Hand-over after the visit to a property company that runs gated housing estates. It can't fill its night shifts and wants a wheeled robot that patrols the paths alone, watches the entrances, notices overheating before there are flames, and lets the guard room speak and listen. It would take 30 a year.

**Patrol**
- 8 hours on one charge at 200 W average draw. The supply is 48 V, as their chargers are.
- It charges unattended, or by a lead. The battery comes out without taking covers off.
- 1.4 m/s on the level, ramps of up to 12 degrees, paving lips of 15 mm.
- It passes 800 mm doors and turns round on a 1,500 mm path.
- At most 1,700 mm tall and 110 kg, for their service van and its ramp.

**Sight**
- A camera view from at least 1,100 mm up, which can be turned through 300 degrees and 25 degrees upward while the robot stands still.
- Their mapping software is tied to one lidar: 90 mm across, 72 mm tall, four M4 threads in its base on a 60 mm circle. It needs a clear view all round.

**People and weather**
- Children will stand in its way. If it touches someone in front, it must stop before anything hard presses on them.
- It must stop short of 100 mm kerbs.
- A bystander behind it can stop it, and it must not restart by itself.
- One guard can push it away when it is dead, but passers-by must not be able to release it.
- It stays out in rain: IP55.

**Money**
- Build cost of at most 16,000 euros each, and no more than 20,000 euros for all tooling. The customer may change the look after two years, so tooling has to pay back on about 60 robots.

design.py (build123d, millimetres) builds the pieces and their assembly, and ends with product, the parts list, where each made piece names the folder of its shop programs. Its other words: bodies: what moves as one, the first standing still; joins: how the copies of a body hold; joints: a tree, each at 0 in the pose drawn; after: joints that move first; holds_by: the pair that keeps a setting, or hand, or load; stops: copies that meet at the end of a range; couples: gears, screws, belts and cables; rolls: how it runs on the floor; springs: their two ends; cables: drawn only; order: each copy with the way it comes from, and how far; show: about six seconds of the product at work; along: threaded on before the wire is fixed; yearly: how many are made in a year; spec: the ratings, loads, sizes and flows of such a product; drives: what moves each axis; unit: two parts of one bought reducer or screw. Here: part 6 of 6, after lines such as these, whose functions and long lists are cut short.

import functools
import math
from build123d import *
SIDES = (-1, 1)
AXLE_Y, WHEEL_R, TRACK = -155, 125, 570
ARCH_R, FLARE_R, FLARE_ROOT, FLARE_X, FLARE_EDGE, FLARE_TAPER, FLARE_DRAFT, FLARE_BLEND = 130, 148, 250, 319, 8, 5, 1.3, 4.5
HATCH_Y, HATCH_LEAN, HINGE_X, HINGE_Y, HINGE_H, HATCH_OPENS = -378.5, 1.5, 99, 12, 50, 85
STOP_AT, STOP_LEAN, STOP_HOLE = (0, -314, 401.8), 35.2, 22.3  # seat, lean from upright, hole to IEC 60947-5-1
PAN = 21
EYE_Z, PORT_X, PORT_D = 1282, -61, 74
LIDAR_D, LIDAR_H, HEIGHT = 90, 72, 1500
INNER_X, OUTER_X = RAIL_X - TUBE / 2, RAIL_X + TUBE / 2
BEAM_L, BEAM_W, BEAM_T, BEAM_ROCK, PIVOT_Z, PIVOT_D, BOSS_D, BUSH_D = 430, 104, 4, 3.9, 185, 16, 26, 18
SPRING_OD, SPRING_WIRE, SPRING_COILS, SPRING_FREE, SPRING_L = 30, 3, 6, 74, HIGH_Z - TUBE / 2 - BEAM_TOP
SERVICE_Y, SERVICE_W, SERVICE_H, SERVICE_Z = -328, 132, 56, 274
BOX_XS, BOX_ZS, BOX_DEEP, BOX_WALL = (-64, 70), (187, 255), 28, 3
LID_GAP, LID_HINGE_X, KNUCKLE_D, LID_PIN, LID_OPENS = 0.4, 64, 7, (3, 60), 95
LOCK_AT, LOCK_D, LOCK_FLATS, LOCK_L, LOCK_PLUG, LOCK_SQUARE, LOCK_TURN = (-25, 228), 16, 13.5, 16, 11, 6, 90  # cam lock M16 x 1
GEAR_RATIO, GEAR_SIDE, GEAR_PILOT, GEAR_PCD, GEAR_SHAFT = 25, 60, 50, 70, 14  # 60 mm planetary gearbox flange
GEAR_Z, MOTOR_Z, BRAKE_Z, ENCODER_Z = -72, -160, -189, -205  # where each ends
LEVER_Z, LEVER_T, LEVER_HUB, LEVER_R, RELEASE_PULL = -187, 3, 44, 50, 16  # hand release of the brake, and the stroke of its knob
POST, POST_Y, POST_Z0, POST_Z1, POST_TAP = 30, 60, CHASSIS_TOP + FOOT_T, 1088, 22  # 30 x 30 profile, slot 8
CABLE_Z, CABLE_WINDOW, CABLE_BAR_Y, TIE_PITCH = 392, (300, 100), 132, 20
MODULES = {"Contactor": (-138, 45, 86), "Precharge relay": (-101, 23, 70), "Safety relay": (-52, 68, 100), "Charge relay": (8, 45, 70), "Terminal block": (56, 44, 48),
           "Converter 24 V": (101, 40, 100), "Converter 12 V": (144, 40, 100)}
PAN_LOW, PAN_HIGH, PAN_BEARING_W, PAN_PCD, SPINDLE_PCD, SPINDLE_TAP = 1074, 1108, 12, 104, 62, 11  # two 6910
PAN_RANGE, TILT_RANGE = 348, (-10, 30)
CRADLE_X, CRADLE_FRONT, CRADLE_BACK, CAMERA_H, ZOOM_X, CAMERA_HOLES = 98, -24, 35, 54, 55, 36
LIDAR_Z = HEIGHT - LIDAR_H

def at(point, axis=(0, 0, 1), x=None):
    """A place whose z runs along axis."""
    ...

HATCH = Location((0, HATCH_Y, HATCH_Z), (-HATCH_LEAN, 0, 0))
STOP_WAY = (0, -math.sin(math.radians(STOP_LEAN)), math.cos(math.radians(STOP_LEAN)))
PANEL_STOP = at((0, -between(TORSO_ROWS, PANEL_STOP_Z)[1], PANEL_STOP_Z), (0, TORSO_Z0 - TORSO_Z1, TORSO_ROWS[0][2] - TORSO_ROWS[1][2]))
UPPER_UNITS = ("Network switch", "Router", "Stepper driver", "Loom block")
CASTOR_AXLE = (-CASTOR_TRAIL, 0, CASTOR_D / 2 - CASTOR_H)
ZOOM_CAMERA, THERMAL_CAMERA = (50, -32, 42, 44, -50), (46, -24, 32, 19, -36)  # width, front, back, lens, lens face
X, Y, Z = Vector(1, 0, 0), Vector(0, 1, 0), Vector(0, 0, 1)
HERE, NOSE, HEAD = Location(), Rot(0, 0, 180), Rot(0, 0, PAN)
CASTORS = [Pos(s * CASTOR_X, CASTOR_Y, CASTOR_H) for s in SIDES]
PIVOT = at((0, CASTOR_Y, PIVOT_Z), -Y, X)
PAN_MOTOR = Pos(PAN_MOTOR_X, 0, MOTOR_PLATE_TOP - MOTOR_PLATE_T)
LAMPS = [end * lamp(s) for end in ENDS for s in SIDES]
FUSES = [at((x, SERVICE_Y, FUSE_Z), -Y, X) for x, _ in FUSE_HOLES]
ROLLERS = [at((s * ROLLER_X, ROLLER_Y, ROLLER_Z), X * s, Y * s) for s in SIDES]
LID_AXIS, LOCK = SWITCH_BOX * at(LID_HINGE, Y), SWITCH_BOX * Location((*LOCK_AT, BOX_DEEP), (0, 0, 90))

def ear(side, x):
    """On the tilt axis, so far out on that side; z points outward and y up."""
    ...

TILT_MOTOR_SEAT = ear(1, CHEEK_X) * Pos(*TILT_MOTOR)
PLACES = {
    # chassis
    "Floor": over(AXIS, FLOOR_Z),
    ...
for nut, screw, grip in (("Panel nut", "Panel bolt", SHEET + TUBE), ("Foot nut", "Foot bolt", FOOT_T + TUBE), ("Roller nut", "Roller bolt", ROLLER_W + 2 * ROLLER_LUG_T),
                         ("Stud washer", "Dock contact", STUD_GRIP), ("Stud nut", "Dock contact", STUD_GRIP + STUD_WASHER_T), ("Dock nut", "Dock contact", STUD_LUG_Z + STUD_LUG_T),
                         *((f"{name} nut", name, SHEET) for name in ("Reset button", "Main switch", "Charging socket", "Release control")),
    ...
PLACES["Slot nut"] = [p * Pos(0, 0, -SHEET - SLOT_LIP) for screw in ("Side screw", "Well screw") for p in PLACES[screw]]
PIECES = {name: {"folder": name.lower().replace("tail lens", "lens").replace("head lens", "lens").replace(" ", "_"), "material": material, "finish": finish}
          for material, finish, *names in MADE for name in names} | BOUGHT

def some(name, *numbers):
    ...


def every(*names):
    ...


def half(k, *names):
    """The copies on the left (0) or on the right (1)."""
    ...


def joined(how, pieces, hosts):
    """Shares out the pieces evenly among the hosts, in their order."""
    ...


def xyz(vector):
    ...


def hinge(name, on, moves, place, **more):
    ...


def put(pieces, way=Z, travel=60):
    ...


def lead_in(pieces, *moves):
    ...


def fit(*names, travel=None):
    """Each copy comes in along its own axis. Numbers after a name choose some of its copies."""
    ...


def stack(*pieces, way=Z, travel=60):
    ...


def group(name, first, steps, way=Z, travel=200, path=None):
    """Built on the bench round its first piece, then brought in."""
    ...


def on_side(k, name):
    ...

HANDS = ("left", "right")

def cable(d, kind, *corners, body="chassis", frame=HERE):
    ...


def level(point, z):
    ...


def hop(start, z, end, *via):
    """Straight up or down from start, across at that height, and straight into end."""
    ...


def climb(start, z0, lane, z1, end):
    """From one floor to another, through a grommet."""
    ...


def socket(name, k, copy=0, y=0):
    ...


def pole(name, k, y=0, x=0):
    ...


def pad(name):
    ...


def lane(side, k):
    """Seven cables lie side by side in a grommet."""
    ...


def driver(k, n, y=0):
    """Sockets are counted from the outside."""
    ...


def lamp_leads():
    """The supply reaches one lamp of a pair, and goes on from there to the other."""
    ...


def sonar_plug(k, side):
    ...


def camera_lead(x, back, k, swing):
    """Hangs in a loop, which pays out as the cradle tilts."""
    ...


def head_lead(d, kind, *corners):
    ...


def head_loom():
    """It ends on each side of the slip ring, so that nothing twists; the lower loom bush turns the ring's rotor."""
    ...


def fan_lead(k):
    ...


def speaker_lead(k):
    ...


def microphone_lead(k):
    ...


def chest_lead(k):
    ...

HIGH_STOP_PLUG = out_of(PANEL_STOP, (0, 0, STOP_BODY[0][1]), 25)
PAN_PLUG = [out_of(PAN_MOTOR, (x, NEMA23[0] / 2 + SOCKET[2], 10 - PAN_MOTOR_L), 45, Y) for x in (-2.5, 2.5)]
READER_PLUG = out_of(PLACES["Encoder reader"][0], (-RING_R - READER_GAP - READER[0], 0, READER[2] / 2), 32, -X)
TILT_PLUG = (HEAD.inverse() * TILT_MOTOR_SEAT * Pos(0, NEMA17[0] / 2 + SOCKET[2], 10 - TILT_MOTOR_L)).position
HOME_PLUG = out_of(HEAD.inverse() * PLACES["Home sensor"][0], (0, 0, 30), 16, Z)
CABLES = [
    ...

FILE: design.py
    cable(5, "data", *hop(driver(0, 6, 3), 402, (-75, -170))[:-1], (-75, -CABLE_BAR_Y, CABLE_Z + 2.5), (-75, 20, CABLE_Z + 2.5), level(lane(0, 5), 440),
          *hop(lane(0, 5), 790, socket("Computer", 0))[1:]),
    cable(5, "data", *climb(pole("Safety relay", 5), 428, lane(0, 6), 800, socket("Computer", 1))),
    cable(5, "12 V", *hop(pole("Converter 12 V", 3), 380, pole("Terminal block", 5))),
    cable(4, "12 V", *sonar_plug(0, -1), *hop(sonar_plug(0, -1)[1], 366, pole("Terminal block", 6), (140, 290))[1:]),
    *(cable(4, "data", *sonar_plug(k, 1), *sonar_plug(k + 1, -1)[::-1]) for k in range(len(PLACES["Sonar"]) - 1)),
    cable(4, "data", *sonar_plug(-1, 1), *hop(sonar_plug(-1, 1)[1], 380, pole("Safety relay", 3), (-175, 267))[1:]),
    cable(5, "12 V", *climb(pole("Converter 12 V", 0), 428, lane(1, 0), 790, socket("Computer", 6))),
    cable(5, "12 V", *climb(pole("Converter 12 V", 1), 436, lane(1, 2), 944, pad("supply"))),
    cable(5, "24 V", *climb(pole("Safety relay", 9, -3), 422, lane(1, 1), 904, socket("Stepper driver", 3, 0))),
    cable(5, "24 V", *climb(pole("Safety relay", 9, 3), 434, lane(1, 3), 904, socket("Stepper driver", 3, 1))),
    *lamp_leads(),
    cable(4, "data", *climb(socket("Inertial unit", 0), 556, lane(0, 1), 810, socket("Computer", 2))),
    cable(4, "signal", *climb(socket("Amplifier", 3), 576, lane(1, 5), 781, socket("Computer", 5))),
    cable(4, "12 V", *climb(socket("Amplifier", 2), 540, lane(0, 3), 950, pad("amplifier"))),
    speaker_lead(0), speaker_lead(1), microphone_lead(0), microphone_lead(1),
    cable(4, "signal", *HIGH_STOP_PLUG, level(lane(1, 4), HIGH_STOP_PLUG[1].Z), *hop(lane(1, 4), 428, pole("Safety relay", 11, -3))[1:]),
    cable(4, "data", *climb(socket("Computer", 4), 812, lane(1, 4), 930, pad("computer"))),
    cable(5, "data", *climb(socket("Computer", 3), 822, lane(0, 4), 906, socket("Network switch", 0))),
    cable(5, "data", *hop(socket("Router", 0), 914, socket("Network switch", 1))),
    cable(4, "12 V", *hop(socket("Router", 1), 922, pad("router"))),
    cable(4, "12 V", *hop(socket("Network switch", 3), 902, pad("switch"), (-10, -62), (36, -72))),
    cable(5, "data", *hop(socket("Network switch", 2), 934, socket("Loom block", 0))),
    chest_lead(0), chest_lead(1), fan_lead(0), fan_lead(1),
    cable(4, "12 V", *hop(pad("head"), 910, socket("Loom block", 4))),
    cable(4, "signal", *hop(pad("pan"), 900, socket("Stepper driver", 2, 0))),
    cable(4, "signal", *hop(pad("tilt"), 916, socket("Stepper driver", 2, 1), (100, -60))),
    cable(4, "24 V", *hop(socket("Stepper driver", 1, 1), 904, socket("Loom block", 1))),
    *(cable(4, kind, *PAN_PLUG[k], *hop(PAN_PLUG[k][1], 912 + 10 * k, socket("Stepper driver", k, 0))[1:]) for k, kind in enumerate(("24 V", "data"))),
    cable(3, "data", *READER_PLUG, *hop(READER_PLUG[1], 992, pad("encoder"))[1:]),
    *head_loom(),
    head_lead(6, "data", *hop(socket("Head block", 2), 1212, socket("Head hub", 2))),
    head_lead(6, "data", *hop(socket("Head hub", 1), 1330, Vector(0, 0, LIDAR_Z - 10))),
    camera_lead(PORT_X, THERMAL_CAMERA[2], 0, -24), camera_lead(ZOOM_X, ZOOM_CAMERA[2], 3, 40),
    head_lead(4, "24 V", *hop(TILT_PLUG, 1268, socket("Head block", 3))),
    head_lead(3, "signal", *HOME_PLUG, level((HOME_PLUG[1].X, 20), HOME_PLUG[1].Z), *hop(HOME_PLUG[1], HOME_PLUG[1].Z, socket("Head block", 0))[2:]),
]

# ================================================================ order of assembly
def drive_steps(k):
    n, out = k + 1, X * SIDES[k]
    shaft = put(some("Wheel circlip", n), out) + put(some("Wheel shaft", n), -out, 100) + lead_in(some("Hub key", n), Y * SIDES[k] * 4, out * 30) + put(some("Wheel seal", n), out)
    bearings = [step for j in (2 * n - 1, 2 * n) for step in put(some("Wheel bearing inner", j) + some("Wheel bearing outer", j), out)]
    return group(f"{HANDS[k]} drive", some("Drive bracket", n), [
        *put([f"{part}-{n}" for part in GEARMOTOR_PARTS], -out), *fit(on_side(k, "Gearbox screw")),
        *group(f"{HANDS[k]} bearing unit", some("Bearing housing", n), bearings + shaft, out, 100), *fit(on_side(k, "Housing screw"))], out, 260)


def wheel_steps(k):
    n, out = k + 1, X * SIDES[k]
    return [*stack(f"Wheel hub-{n}", f"Hub washer-{n}", way=out), *fit(("Hub screw", n)), *put([f"Rim-{n}", f"Tyre-{n}"], out, 100), *fit(on_side(k, "Wheel bolt"))]


def lamp_steps(k):
    """A lens with its board; 0 and 1 are at the tail."""
    board_ = f"{'Tail lamp' if k < 2 else 'Headlamp'} board-{k % 2 + 1}"
    steps = put([board_], -Plane(LAMPS[k]).z_dir, 30) + fit(("Lamp screw", 2 * k + 1, 2 * k + 2))
    return group(f"lamp {k + 1}", [LENSES[k]], steps, Y if k < 2 else -Y, 80)


def housing_steps(k):
    return group(f"lamp housing {k + 1}", [LAMP_HOUSINGS[k]], fit(on_side(k, "Lamp grommet")), -Y, 80)


def switch_box_steps():
    """The lid is hooked in by its cam, swung down into the box and pinned."""
    lock = [*put(every("Lock barrel", "Lock plug"), -Y), *fit("Lock nut"), *put(["Lock cam-1"], Y, 20), *fit("Cam screw")]
    build, bring = group("switch lid", ["Switch lid-1"], lock, -Y, 60)
    swing = {"at": [0, SERVICE_Y - BOX_DEEP + 0.7, BOX_ZS[1] - BOX_WALL - LID_GAP], "axis": xyz(-X), "angle": 25}
    return [*put(["Switch box-1"], -Y), *fit("Box screw"), build, bring | {"turn": swing}, *fit("Lid pin", travel=65)]


def rail_nuts(name):
    """They come in from the side, under the upper rails."""
    return [step for s in SIDES for step in lead_in([copy for copy, place in zip(every(name), PLACES[name]) if place.position.X * s > 0], Z * -12.5, X * s * 80)]


def panel_steps(k):
    n, out = k + 1, Y * SIDES[k]
    return group(f"torso panel {n}", some("Torso panel", n), [
        *put(half(k, *WELLS), -out, 120), *put([f"Chest camera-{n}", f"Chest camera bezel-{n}"], out, 90), *fit(("Chest camera nut", n), travel=60), *put(some("Microphone", n), out),
        *put(some("Side seal", n), -out),
        *(fit("Panel plug") if k else fit(("Stop button", 2), ("Stop button head", 2), ("Stop button nut", 2), travel=50))], out, 260)


def flank_steps(k):
    n, out = k + 1, X * SIDES[k]
    return group(f"{HANDS[k]} flank", some("Side plate", n), [
        *fit(on_side(k, "Pod clinch nut")), *put([f"Fan-{n}", f"Speaker-{n}"], -out), *fit(*(on_side(k, name) for name in ("Fan screw", "Fan nut", "Speaker screw", "Speaker nut"))),
        *put(some("Fan collar", n), out)], out, 80)


def pod_steps(k):
    out, sets = X * SIDES[k], zip(half(k, "Arm pod", "Forearm pod"), half(k, "Filter mat"), half(k, "Arm seal", "Forearm seal"))
    return [step for pod_, mat, seal in sets for step in group(pod_.lower(), [pod_], put([mat, seal], -out), out, 60)]


def shelf_steps(k, name, steps):
    """Loaded on the bench, lowered between the posts, and screwed through them from outside."""
    corners, grommets = range(4 * k + 1, 4 * k + 5), put(some("Grommet", 2 * k - 1, 2 * k), Z, 20) if k else []
    return group(name.lower(), some(name, 1), fit(("Flange clinch nut", *corners)) + grommets + steps, Z, 720) + fit(("Shelf screw", *corners))


def cheek_steps(k, name, steps):
    out = Plane(PLACES[name][0]).z_dir
    return group(name.lower(), some(name, 1), put([f"Tilt bearing inner-{k + 1}", f"Tilt bearing outer-{k + 1}"], -out) + fit(on_side(k, "Cheek dowel")) + steps, out, 50)


GEARMOTOR_PARTS = ("Gearbox", "Gearbox output", "Drive motor", "Drive rotor", "Drive brake", "Brake lever", "Drive encoder")
LENSES = every("Left tail lens", "Right tail lens", "Left head lens", "Right head lens")
LAMP_HOUSINGS = every("Left lamp housing", "Right lamp housing")
WELLS = ("Low well", "Middle well", "High well")
GAZE, EAR_WAY = Plane(HEAD).from_local_coords((0, -1, 0)), Plane(HEAD).x_dir
WELDING = [{"put": ["Floor-1"]}, *fit("Radar clinch nut"), *put(every("Lower rail")), *put(some("Cross tube", 1, 2)), *put(every("Tray boss")), *put(every("Upright")), *put(every("Upper rail")),
           *put(some("Cross tube", 3, 4, 5)), *put(every("Pivot lug"), -Z), *put(every("Roller lug")), *fit("Large sleeve", "Small sleeve", travel=40),
           *put(every("Outrigger")), *fit("Pillar"), *put(["Bumper bar-1"], Y), *put(every("Bumper stay"))]
CASTOR_STEPS = [
    *put(some("Beam buffer", 3, 4), -Z), *fit("Buffer bolt"),
    *group("castor beam", ["Castor beam-1"], [
        *put(["Beam boss-1"], Y, 120), *fit("Beam bush"), *put(some("Beam buffer", 1, 2)), *fit("Buffer screw"), *put(every("Beam spring")),
        *(step for k in (0, 1) for step in put(half(k, "Castor plate", "Castor fork", "Castor wheel"), -Z)), *fit("Castor bolt", "Castor nut")], -Z, 230),
    *put(["Pivot pin-1"], Y, 140), *put(["Pivot circlip-1"], -Y, 10),
    *(step for k in (0, 1) for step in put(half(k, "Tail roller", "Roller sleeve"), -Y)), *fit("Roller bolt", "Roller nut")]
POWER_STEPS = [
    *put(["Tail radar-1"]), *fit("Radar screw"), *fit("Tail drop sensor", "Tail sensor nut", travel=45),
    *group("driver panel", ["Driver panel-1"], [
        *fit("Driver clinch nut"),
        *group("fuse panel", ["Fuse panel-1"], [*fit("Fuse clinch nut", "Box clinch nut"), *put(["Breaker-1"], Y), *put(every("Release control", "Release knob"), -Y),
                                                *fit("Converter fuse", "Charge fuse", "Breaker nut", "Release control nut", "Fuse nut", travel=50)], -Z, 60),
        *fit("Fuse panel screw"), *fit("Reset button", "Reset button nut", "Main switch", "Main switch nut", "Charging socket", "Charging socket nut", travel=40),
        *put(every("Motor driver")), *fit("Driver screw")]),
    *group("power panel", ["Power panel-1"], [*fit("Rail clinch nut", "Bay grommet"), *put(["DIN rail-1"]), *fit("Rail screw"), *put(every(*MODULES))]),
    *fit("Panel bolt"), *rail_nuts("Panel nut"), *switch_box_steps()]
POST_STEPS = [
    *(step for k in (0, 1) for step in group(f"{HANDS[k]} posts", half(k, "Foot bar"), put(half(k, "Post")) + fit(on_side(k, "Foot screw")))), *fit("Foot bolt"), *rail_nuts("Foot nut"),
    *group("battery clamp", ["Battery clamp-1"], put(every("Battery pad"), -Z)), *fit("Clamp screw"), *shelf_steps(0, "Cable shelf", []),
    *(step for z in sorted({round(p.position.Z) for p in PLACES["Slot nut"]})
      for step in put([f"Slot nut-{k + 1}" for k, p in enumerate(PLACES["Slot nut"]) if round(p.position.Z) == z], Z, POST_Z1 - z + 20))]
SHELL_STEPS = [
    *group("rear cover", ["Rear shell-1"], [
        *lamp_steps(0), *lamp_steps(1), *put(some("Diffuser", 1), Y), *put(["Left skirt-1", "Right skirt-1"], Y), *put(every("Tail clip"), Y),
        *group("hatch unit", ["Hatch frame-1"], [
            *put(some("Hatch magnet", 2), -Y), *group("hatch", ["Hatch-1"], put(some("Hatch magnet", 1), Y), path=[[-24, 0, 0], [0, -60, 0]]),
            *put(["Hatch pin-1"], Plane(HATCH).z_dir, 75)], Y),
        *put(["Stop button-1", "Stop button head-1"], STOP_WAY), *fit(("Stop button nut", 1), travel=45)], -Y, 500),
    *group("front cover", ["Front shell-1"], [
        *lamp_steps(2), *lamp_steps(3), *put(["Left skirt-2", "Right skirt-2"], -Y), *put(every("Shell lug"), -Y),
        *housing_steps(0), *housing_steps(1), *fit("Sonar", "Drop sensor", travel=40), *put(["Bumper-1"], Y, 330),
        *put(["Dock block-1"], -Y), *fit("Dock contact", "Stud washer", "Stud nut", travel=35), *put(every("Ring terminal"), -Y, 20), *fit("Dock nut"),
        *put(every("Bay seal", "Bar pad", "Left base seal", "Right base seal"), -Y, 300)], Y, 520),
    *fit("Shell washer", "Shell screw")]
SHELF_STEPS = [
    *shelf_steps(1, "Mid deck", [*fit("Belt clinch nut", "Deck clinch nut"), *put(every("Inertial unit", "Amplifier")), *fit("Deck unit screw")]),
    *group("waist", ["Waist belt-1"], put(["Belt seal-1"]) + put(["Waist seal-1"], -Z), Z, 700), *fit("Belt screw"),
    *shelf_steps(2, "Computer shelf", [*put(every("Computer mount")), *fit("Mount screw"), *put(["Computer-1"]), *fit("Computer screw")]),
    *shelf_steps(3, "Upper shelf", [*fit("Shelf clinch nut"), *put(every("Board standoff"), -Z), *put(every(*UPPER_UNITS, "Interface board")),
                                    *fit("Shelf unit screw", "Board screw", "Aerial")]),
    *flank_steps(0), *flank_steps(1), *fit("Side screw")]
PAN_STEPS = [
    *group("pan unit", ["Top deck-1"], [
        *put(every("Cap post")), *fit("Cap post screw"), *put(every("Hanger"), -Z), *fit(("Hanger screw", 1, 2, 3, 4)),
        *group("pan bearings", ["Pan housing-1"], [*put(["Pan bearing inner-1", "Pan bearing outer-1"]), *put(["Pan spacer-1"]),
                                                   *put(["Pan bearing inner-2", "Pan bearing outer-2"]), *put(["Pan bore circlip-1"])]),
        *fit("Pan housing screw"), *put(["Pan spindle-1"], Z, 130), *stack("Pan shaft circlip-1", "Encoder ring-1", "Pan pulley-1", way=-Z), *fit("Spindle set screw", ("Loom bush", 2)),
        *group("pan motor", ["Motor plate-1"], [
            *put(every("Pan motor", "Pan rotor"), -Z), *fit("Pan motor screw", "Pan motor nut"), *put(["Pan pinion-1"]), *fit("Pan pinion set screw")], -Z, 80),
        {"put": ["Pan belt-1"], "in_place": "wound"},  # the endless belt is slipped over both pulleys while the motor is slid in
        *fit(("Hanger screw", 5, 6, 7, 8)),
        # The reader is pushed against a gap gauge on the ring, and then screwed tight from below.
        *group("reader", ["Encoder reader-1"], [*put(every("Reader post"), -Z), *fit("Reader screw")], -X, 60), *fit("Reader washer", "Reader post screw"),
        *put(every("Slip ring", "Slip ring rotor"), -Z), *fit("Slip ring screw")]),
    *fit("Top screw"), *group("cap", ["Torso cap-1"], put(["Cap seal-1"], -Z), Z, 60), *fit("Cap screw", "Pan stop", "Stop screw"), *put(["V-ring-1"])]
TILT_STEPS = [
    *put(every("Thermal camera", "Zoom camera")), *fit("Camera screw"), *cheek_steps(0, "Idle cheek", [*put(["Tilt stop pin-1"], -EAR_WAY), *fit("Home sensor", "Home sensor nut", travel=40)]),
    *cheek_steps(1, "Drive cheek", [*put(every("Tilt motor", "Tilt rotor"), -EAR_WAY), *fit("Tilt motor screw")]),
    *fit("Tilt spacer"), *put(["Tilt pulley-1", "Tilt pinion-1"], EAR_WAY), *fit("Tilt pulley set screw", "Tilt pinion set screw"),
    {"put": ["Tilt belt-1"], "in_place": "wound"}]  # the endless belt is slipped over both pulleys while the motor is slid in
HEAD_STEPS = [
    *group("head frame", ["Head plate-1"], [
        *fit("Hub clinch nut"), *put(["Stop finger-1"], -Z), *fit("Finger screw"), *put(every("Head hub", "Head block", "Breather")), *fit("Hub unit screw"), *put(every("Lidar mast")),
        *group("camera unit", ["Cradle-1"], [*fit("Idle stub", "Drive stub", "Stub screw"), *TILT_STEPS]), *fit("Head plate screw"), *put(["Neck pan-1"], -Z), *put(["Neck seal-1"], Z, 300),
        *(step for n in range(1, 5) for step in group(f"dome bracket {n}", some("Dome bracket", n), fit(("Bracket insert", n, n + 4)))), *fit("Neck screw")]),
    *fit("Spindle screw", ("Loom bush", 1)), *group("lidar", ["Lidar plate-1"], [*put(every("Lidar", "Lidar cap")), *fit("Lidar screw")]), *fit("Mast screw"),
    *group("head cover", ["Dome-1"], [
        *put(["Window-1"], -GAZE, 60), *group("thermal eye", ["Thermal port-1"], put(["Germanium pane-1"], GAZE), GAZE, 80), *put(["Left band-1", "Right band-1"], Z, 250),
        *group("crown", ["Crown-1"], put(["Lidar seal-1"]))], Z, 360),
    *fit("Dome screw")]
# The base shells go on last, so that either comes off alone for service.
ORDER = [*WELDING, *fit("Tube plug", "Rivet nut"), *CASTOR_STEPS, *drive_steps(0), *drive_steps(1), *fit("Bracket bolt", "Bracket nut"), *POWER_STEPS, *POST_STEPS,
         *fit("Wheel guard", travel=100), *fit("Guard screw"), *wheel_steps(0), *wheel_steps(1), *SHELF_STEPS, *PAN_STEPS,
         *panel_steps(0), *panel_steps(1), *fit("Well screw"), *pod_steps(0), *pod_steps(1), *fit("Pod screw"), *HEAD_STEPS,
         *group("battery", ["Battery tray-1"], put(["Battery-1"]), -Z, 260), *fit("Tray screw"), *SHELL_STEPS]

# ================================================================ the product
WHEEL_PARTS = ("Gearbox output", "Wheel shaft", "Wheel bearing inner", "Hub key", "Wheel hub", "Hub washer", "Hub screw", "Rim", "Tyre", "Wheel bolt")
CRADLE_PARTS = ("Cradle", "Idle stub", "Drive stub", "Stub screw", "Tilt bearing inner", "Thermal camera", "Zoom camera", "Camera screw", "Tilt spacer", "Tilt pulley", "Tilt pulley set screw")
HEAD_PARTS = ("Pan spindle", "Pan bearing inner", "Pan shaft circlip", "V-ring", "Encoder ring", "Pan pulley", "Spindle set screw", "Head plate", "Spindle screw", "Loom bush", "Stop finger",
              "Finger screw", "Neck pan", "Neck screw", "Head plate screw", "Head hub", "Hub unit screw", "Hub clinch nut", "Dome bracket", "Bracket insert", "Dome", "Dome screw", "Window",
              "Thermal port", "Germanium pane", "Right band", "Left band", "Crown", "Lidar seal", "Lidar mast", "Lidar plate", "Mast screw", "Lidar", "Lidar cap", "Lidar screw",
              "Idle cheek", "Drive cheek", "Tilt bearing outer", "Tilt stop pin", "Home sensor", "Home sensor nut", "Tilt motor", "Tilt motor screw", "Tilt belt",
              "Cheek dowel", "Slip ring rotor", "Head block", "Neck seal", "Breather")
PAN_SPARE = (360 - PAN_RANGE) / 2  # the stop takes this much on each side of straight back
LEVER_RATIO = round(math.degrees(1 / LEVER_R), 2)  # degrees of a brake lever for each mm of its wire

product = {
    "name": "Estate patrol robot",
    "yearly": 30,
    "pieces": PIECES,
    "bodies": {
        "chassis": ["Floor-1"],
        "castor beam": every("Castor beam", "Beam boss", "Beam bush", "Buffer screw", "Castor plate", "Castor bolt", "Castor nut") + some("Beam buffer", 1, 2),
        **{f"{hand} {body}": half(k, *parts) for k, hand in enumerate(HANDS)
           for body, parts in (("wheel", WHEEL_PARTS), ("rotor", ["Drive rotor"]), ("fork", ["Castor fork"]), ("castor", ["Castor wheel"]),
                               ("lever", ["Brake lever"]), ("roller", ["Tail roller"]))},
        "head": every(*HEAD_PARTS),
        "pan rotor": every("Pan rotor", "Pan pinion", "Pan pinion set screw"),
        "cameras": every(*CRADLE_PARTS),
        "tilt rotor": every("Tilt rotor", "Tilt pinion", "Tilt pinion set screw"),
        "hatch": ["Hatch-1", "Hatch magnet-1"],
        "switch lid": every("Switch lid", "Lock barrel", "Lock nut"),
        "lock": every("Lock plug", "Lock cam", "Cam screw"),
        "stop button": ["Stop button head-1"],
        "panel stop button": ["Stop button head-2"],
        "release knob": ["Release knob-1"],
    },
    "joins": [
        *joined("weld", every("Lower rail", "Tray boss", "Roller lug", "Pillar") + some("Cross tube", 1, 2), ["Floor-1"]),
        *(join for rails, ns in (("Lower rail", (1, 2)), ("Upper rail", (3, 4, 5))) for rail in every(rails) for join in joined("weld", some("Cross tube", *ns), [rail])),
        *joined("weld", every("Upright"), every("Lower rail")), *joined("weld", every("Upright"), every("Upper rail")),
        *joined("weld", every("Large sleeve"), some("Upright", 2, 1, 4, 5) + every("Upper rail")), *joined("weld", every("Small sleeve"), every("Upper rail")),
        *joined("weld", every("Pivot lug"), some("Cross tube", 4, 5)), ["Beam boss-1", "Castor beam-1", "weld"],
        *joined("weld", every("Roller lug"), ["Cross tube-1"]), *joined("weld", every("Outrigger"), every("Upper rail")), *joined("weld", every("Pillar"), every("Outrigger")),
        *joined("weld", ["Bumper bar-1"], some("Upright", 3, 6)), *joined("weld", every("Bumper stay"), ["Bumper bar-1"]), *joined("weld", every("Bumper stay"), ["Cross tube-5"]),
        *joined("crimp", every("Rivet nut"), every("Pillar")),
        *(join for piece, host in (
            ("Beam bush", "Beam boss"), ("Wheel bearing inner", "Wheel shaft"), ("Wheel bearing outer", "Bearing housing"), ("Wheel seal", "Bearing housing"),
            ("Pan bearing inner", "Pan spindle"), ("Pan bearing outer", "Pan housing"), ("V-ring", "Pan spindle"), ("Loom bush", "Pan spindle"),
            ("Tilt stop pin", "Idle cheek"), ("Board standoff", "Upper shelf"), ("Driver clinch nut", "Driver panel"), ("Rail clinch nut", "Power panel"),
            ("Belt clinch nut", "Mid deck"), ("Deck clinch nut", "Mid deck"), ("Shelf clinch nut", "Upper shelf"), ("Pod clinch nut", "Side plate"), ("Hub clinch nut", "Head plate"),
            ("Fuse clinch nut", "Fuse panel"), ("Box clinch nut", "Fuse panel"), ("Radar clinch nut", "Floor"))
          for join in joined("press", every(piece), every(host))),
        *joined("press", every("Tilt bearing outer"), every("Idle cheek", "Drive cheek")), *joined("press", every("Bracket insert"), 2 * every("Dome bracket")),
        *joined("press", every("Tube plug"), every("Lower rail", "Upper rail")), *joined("press", every("Cheek dowel"), every("Idle cheek", "Drive cheek")),
        *joined("press", every("Flange clinch nut"), every("Cable shelf", "Mid deck", "Computer shelf", "Upper shelf")), ["Slip ring rotor-1", "Loom bush-2", "press"],
        *joined("snap", every(*MODULES), ["DIN rail-1"]), ["Pivot circlip-1", "Pivot pin-1", "snap"], ["Panel plug-1", "Torso panel-2", "snap"],
        *joined("snap", every("Grommet"), every("Mid deck", "Computer shelf", "Upper shelf")),
        ["Lidar seal-1", "Crown-1", "press"],  # it lies in its groove, squeezed by the lidar
        *joined("glue", LENSES, every("Rear shell", "Front shell")),
        *(join for piece in ("Left skirt", "Right skirt") for join in joined("glue", every(piece), every("Rear shell", "Front shell"))),
        *joined("glue", every("Diffuser", "Hatch frame"), ["Rear shell-1"]), *joined("glue", every("Tail clip"), ["Diffuser-1"]),
        *joined("glue", every("Shell lug", "Dock block", "Sonar", "Drop sensor") + LAMP_HOUSINGS, ["Front shell-1"]),
        *joined("glue", every("Hatch magnet"), every("Hatch", "Hatch frame")), ["Hatch pin-1", "Hatch frame-1", "glue"], ["Lid pin-1", "Switch box-1", "glue"],
        *(join for k in (0, 1) for join in joined("glue", half(k, "Filter mat"), half(k, "Arm pod", "Forearm pod"))),
        *(join for piece, host in (("Battery pad", "Battery clamp"), ("Fan collar", "Side plate"), ("Bay seal", "Front shell"), ("Bar pad", "Front shell"),
                                   ("Left base seal", "Front shell"), ("Right base seal", "Front shell"), ("Waist seal", "Waist belt"),
                                   ("Side seal", "Torso panel"), ("Belt seal", "Waist belt"), ("Cap seal", "Torso cap"), ("Neck seal", "Neck pan"), ("Arm seal", "Arm pod"),
                                   ("Forearm seal", "Forearm pod"), ("Bumper", "Front shell"), ("Breather", "Head plate")) for join in joined("glue", every(piece), every(host))),
        *(join for piece in (*WELLS, "Microphone") for join in joined("glue", every(piece), every("Torso panel"))),
        *joined("glue", every("Window", "Left band", "Right band", "Crown"), ["Dome-1"]), *joined("glue", every("Window", "Germanium pane"), ["Thermal port-1"]),
    ],
    "joints": [
        hinge("rock", "chassis", "castor beam", PIVOT, range=[-BEAM_ROCK, BEAM_ROCK]),  # rocks only on uneven ground
        *(joint for k, hand in enumerate(HANDS) for joint in (
            hinge(f"{hand} wheel", "chassis", f"{hand} wheel", at((SIDES[k] * TRACK / 2, AXLE_Y, WHEEL_R), -X)),
            hinge(f"{hand} rotor", "chassis", f"{hand} rotor", at((SIDES[k] * (OUTER_X + GEAR_Z), AXLE_Y, WHEEL_R), -X)),
            hinge(f"{hand} swivel", "castor beam", f"{hand} fork", CASTORS[k]),
            hinge(f"{hand} castor", f"{hand} fork", f"{hand} castor", at((PLACES["Castor wheel"][k] * Pos(CASTOR_AXLE)).position, -X)),
            hinge(f"{hand} roller", "chassis", f"{hand} roller", ROLLERS[k]),
            hinge(f"{hand} lever", "chassis", f"{hand} lever", at((SIDES[k] * (OUTER_X + LEVER_Z), AXLE_Y, WHEEL_R), X), range=[0, RELEASE_PULL * LEVER_RATIO]))),
        hinge("pan", "chassis", "head", Pos(0, 0, PAN_HIGH), range=[PAN_SPARE - PAN, PAN_SPARE - PAN + PAN_RANGE]),
        hinge("pan rotor", "chassis", "pan rotor", PAN_MOTOR),
        hinge("tilt", "head", "cameras", ear(-1, 0), range=list(TILT_RANGE)),
        hinge("tilt rotor", "head", "tilt rotor", TILT_MOTOR_SEAT * Rot(180, 0, 0)),
        hinge("hatch", "chassis", "hatch", HATCH * Pos(HINGE_X, HINGE_Y, 0), range=[0, HATCH_OPENS], holds_by=every("Hatch magnet")),
        hinge("lock", "switch lid", "lock", LOCK, range=[0, LOCK_TURN], holds_by=every("Lock plug", "Lock barrel")),
        hinge("switch lid", "chassis", "switch lid", LID_AXIS, range=[0, LID_OPENS], after={"hatch": HATCH_OPENS, "lock": LOCK_TURN}, holds_by=every("Lock cam", "Switch box")),
        {"name": "stop button", "type": "slide", "on": "chassis", "moves": "stop button", "at": list(STOP_AT), "axis": xyz(-Vector(STOP_WAY)), "range": [0, 4],
         "holds_by": ["Stop button head-1", "Stop button-1"]},
        {"name": "panel stop button", "type": "slide", "on": "chassis", "moves": "panel stop button", "at": xyz(PANEL_STOP.position), "axis": xyz(-Plane(PANEL_STOP).z_dir),
         "range": [0, 4], "holds_by": ["Stop button head-2", "Stop button-2"]},
        {"name": "brake release", "type": "slide", "on": "chassis", "moves": "release knob", "at": xyz(FUSES[1].position), "axis": xyz(-Y), "range": [0, RELEASE_PULL],
         "after": {"hatch": HATCH_OPENS, "lock": LOCK_TURN, "switch lid": LID_OPENS}, "holds_by": ["Release knob-1", "Release control-1"]},
    ],
    "stops": [{"joint": "rock", "at": -BEAM_ROCK, "between": some("Beam buffer", 1, 3)}, {"joint": "rock", "at": BEAM_ROCK, "between": some("Beam buffer", 2, 4)}],
    "couples": [
        *({"follows": f"{hand} rotor", "drive": f"{hand} wheel", "ratio": GEAR_RATIO, "between": half(k, "Drive rotor", "Gearbox output"), "unit": True} for k, hand in enumerate(HANDS)),
        *({"follows": f"{hand} lever", "drive": "brake release", "ratio": LEVER_RATIO, "cable": True} for hand in HANDS),
        {"follows": "pan rotor", "drive": "pan", "between": ["Pan pinion-1", "Pan pulley-1"], "belt": "Pan belt-1"},
        {"follows": "tilt rotor", "drive": "tilt", "between": ["Tilt pinion-1", "Tilt pulley-1"], "belt": "Tilt belt-1"},
    ],
    "springs": [{"copy": f"Beam spring-{k + 1}", "from": ["castor beam", xyz(place.position)], "to": ["chassis", xyz(place.position + Z * SPRING_L)]}
                for k, place in enumerate(PLACES["Beam spring"])],
    "drives": [
        *({"joint": f"{hand} wheel", "by": half(k, "Drive motor", "Drive rotor"), "rated": 18, "peak": 35, "speed": 720, "brake": True} for k, hand in enumerate(HANDS)),
        {"joint": "pan", "by": every("Pan motor", "Pan rotor"), "rated": 3, "peak": 5, "speed": 60},
        {"joint": "tilt", "by": every("Tilt motor", "Tilt rotor"), "rated": 0.8, "peak": 1.4, "speed": 30},
    ],
    "rolls": {"along": [0, 1, 0], "wheels": [[f"{hand} {joint}", f"{tyre}-{k + 1}"] for joint, tyre in (("wheel", "Tyre"), ("castor", "Castor wheel")) for k, hand in enumerate(HANDS)]},
    "cables": CABLES,
    "order": ORDER,
    "show": [{"move": {"roll": 500, "pan": 159}, "seconds": 2.5}, {"move": {"tilt": 30, "pan": 240}, "seconds": 1.5}, {"move": {"tilt": -10, "pan": 70, "roll": 800}, "seconds": 2},
             {"move": {"tilt": 0, "pan": 0}, "seconds": 1}],
    # The IP rating is that of torso and head: the base only sheds spray, and drains through its floor
    "spec": {"grams": 97000, "size": [2 * FLARE_X, None, HEIGHT], "volts": 48, "watts": 200, "ip": 55, "run_hours": 8},
}
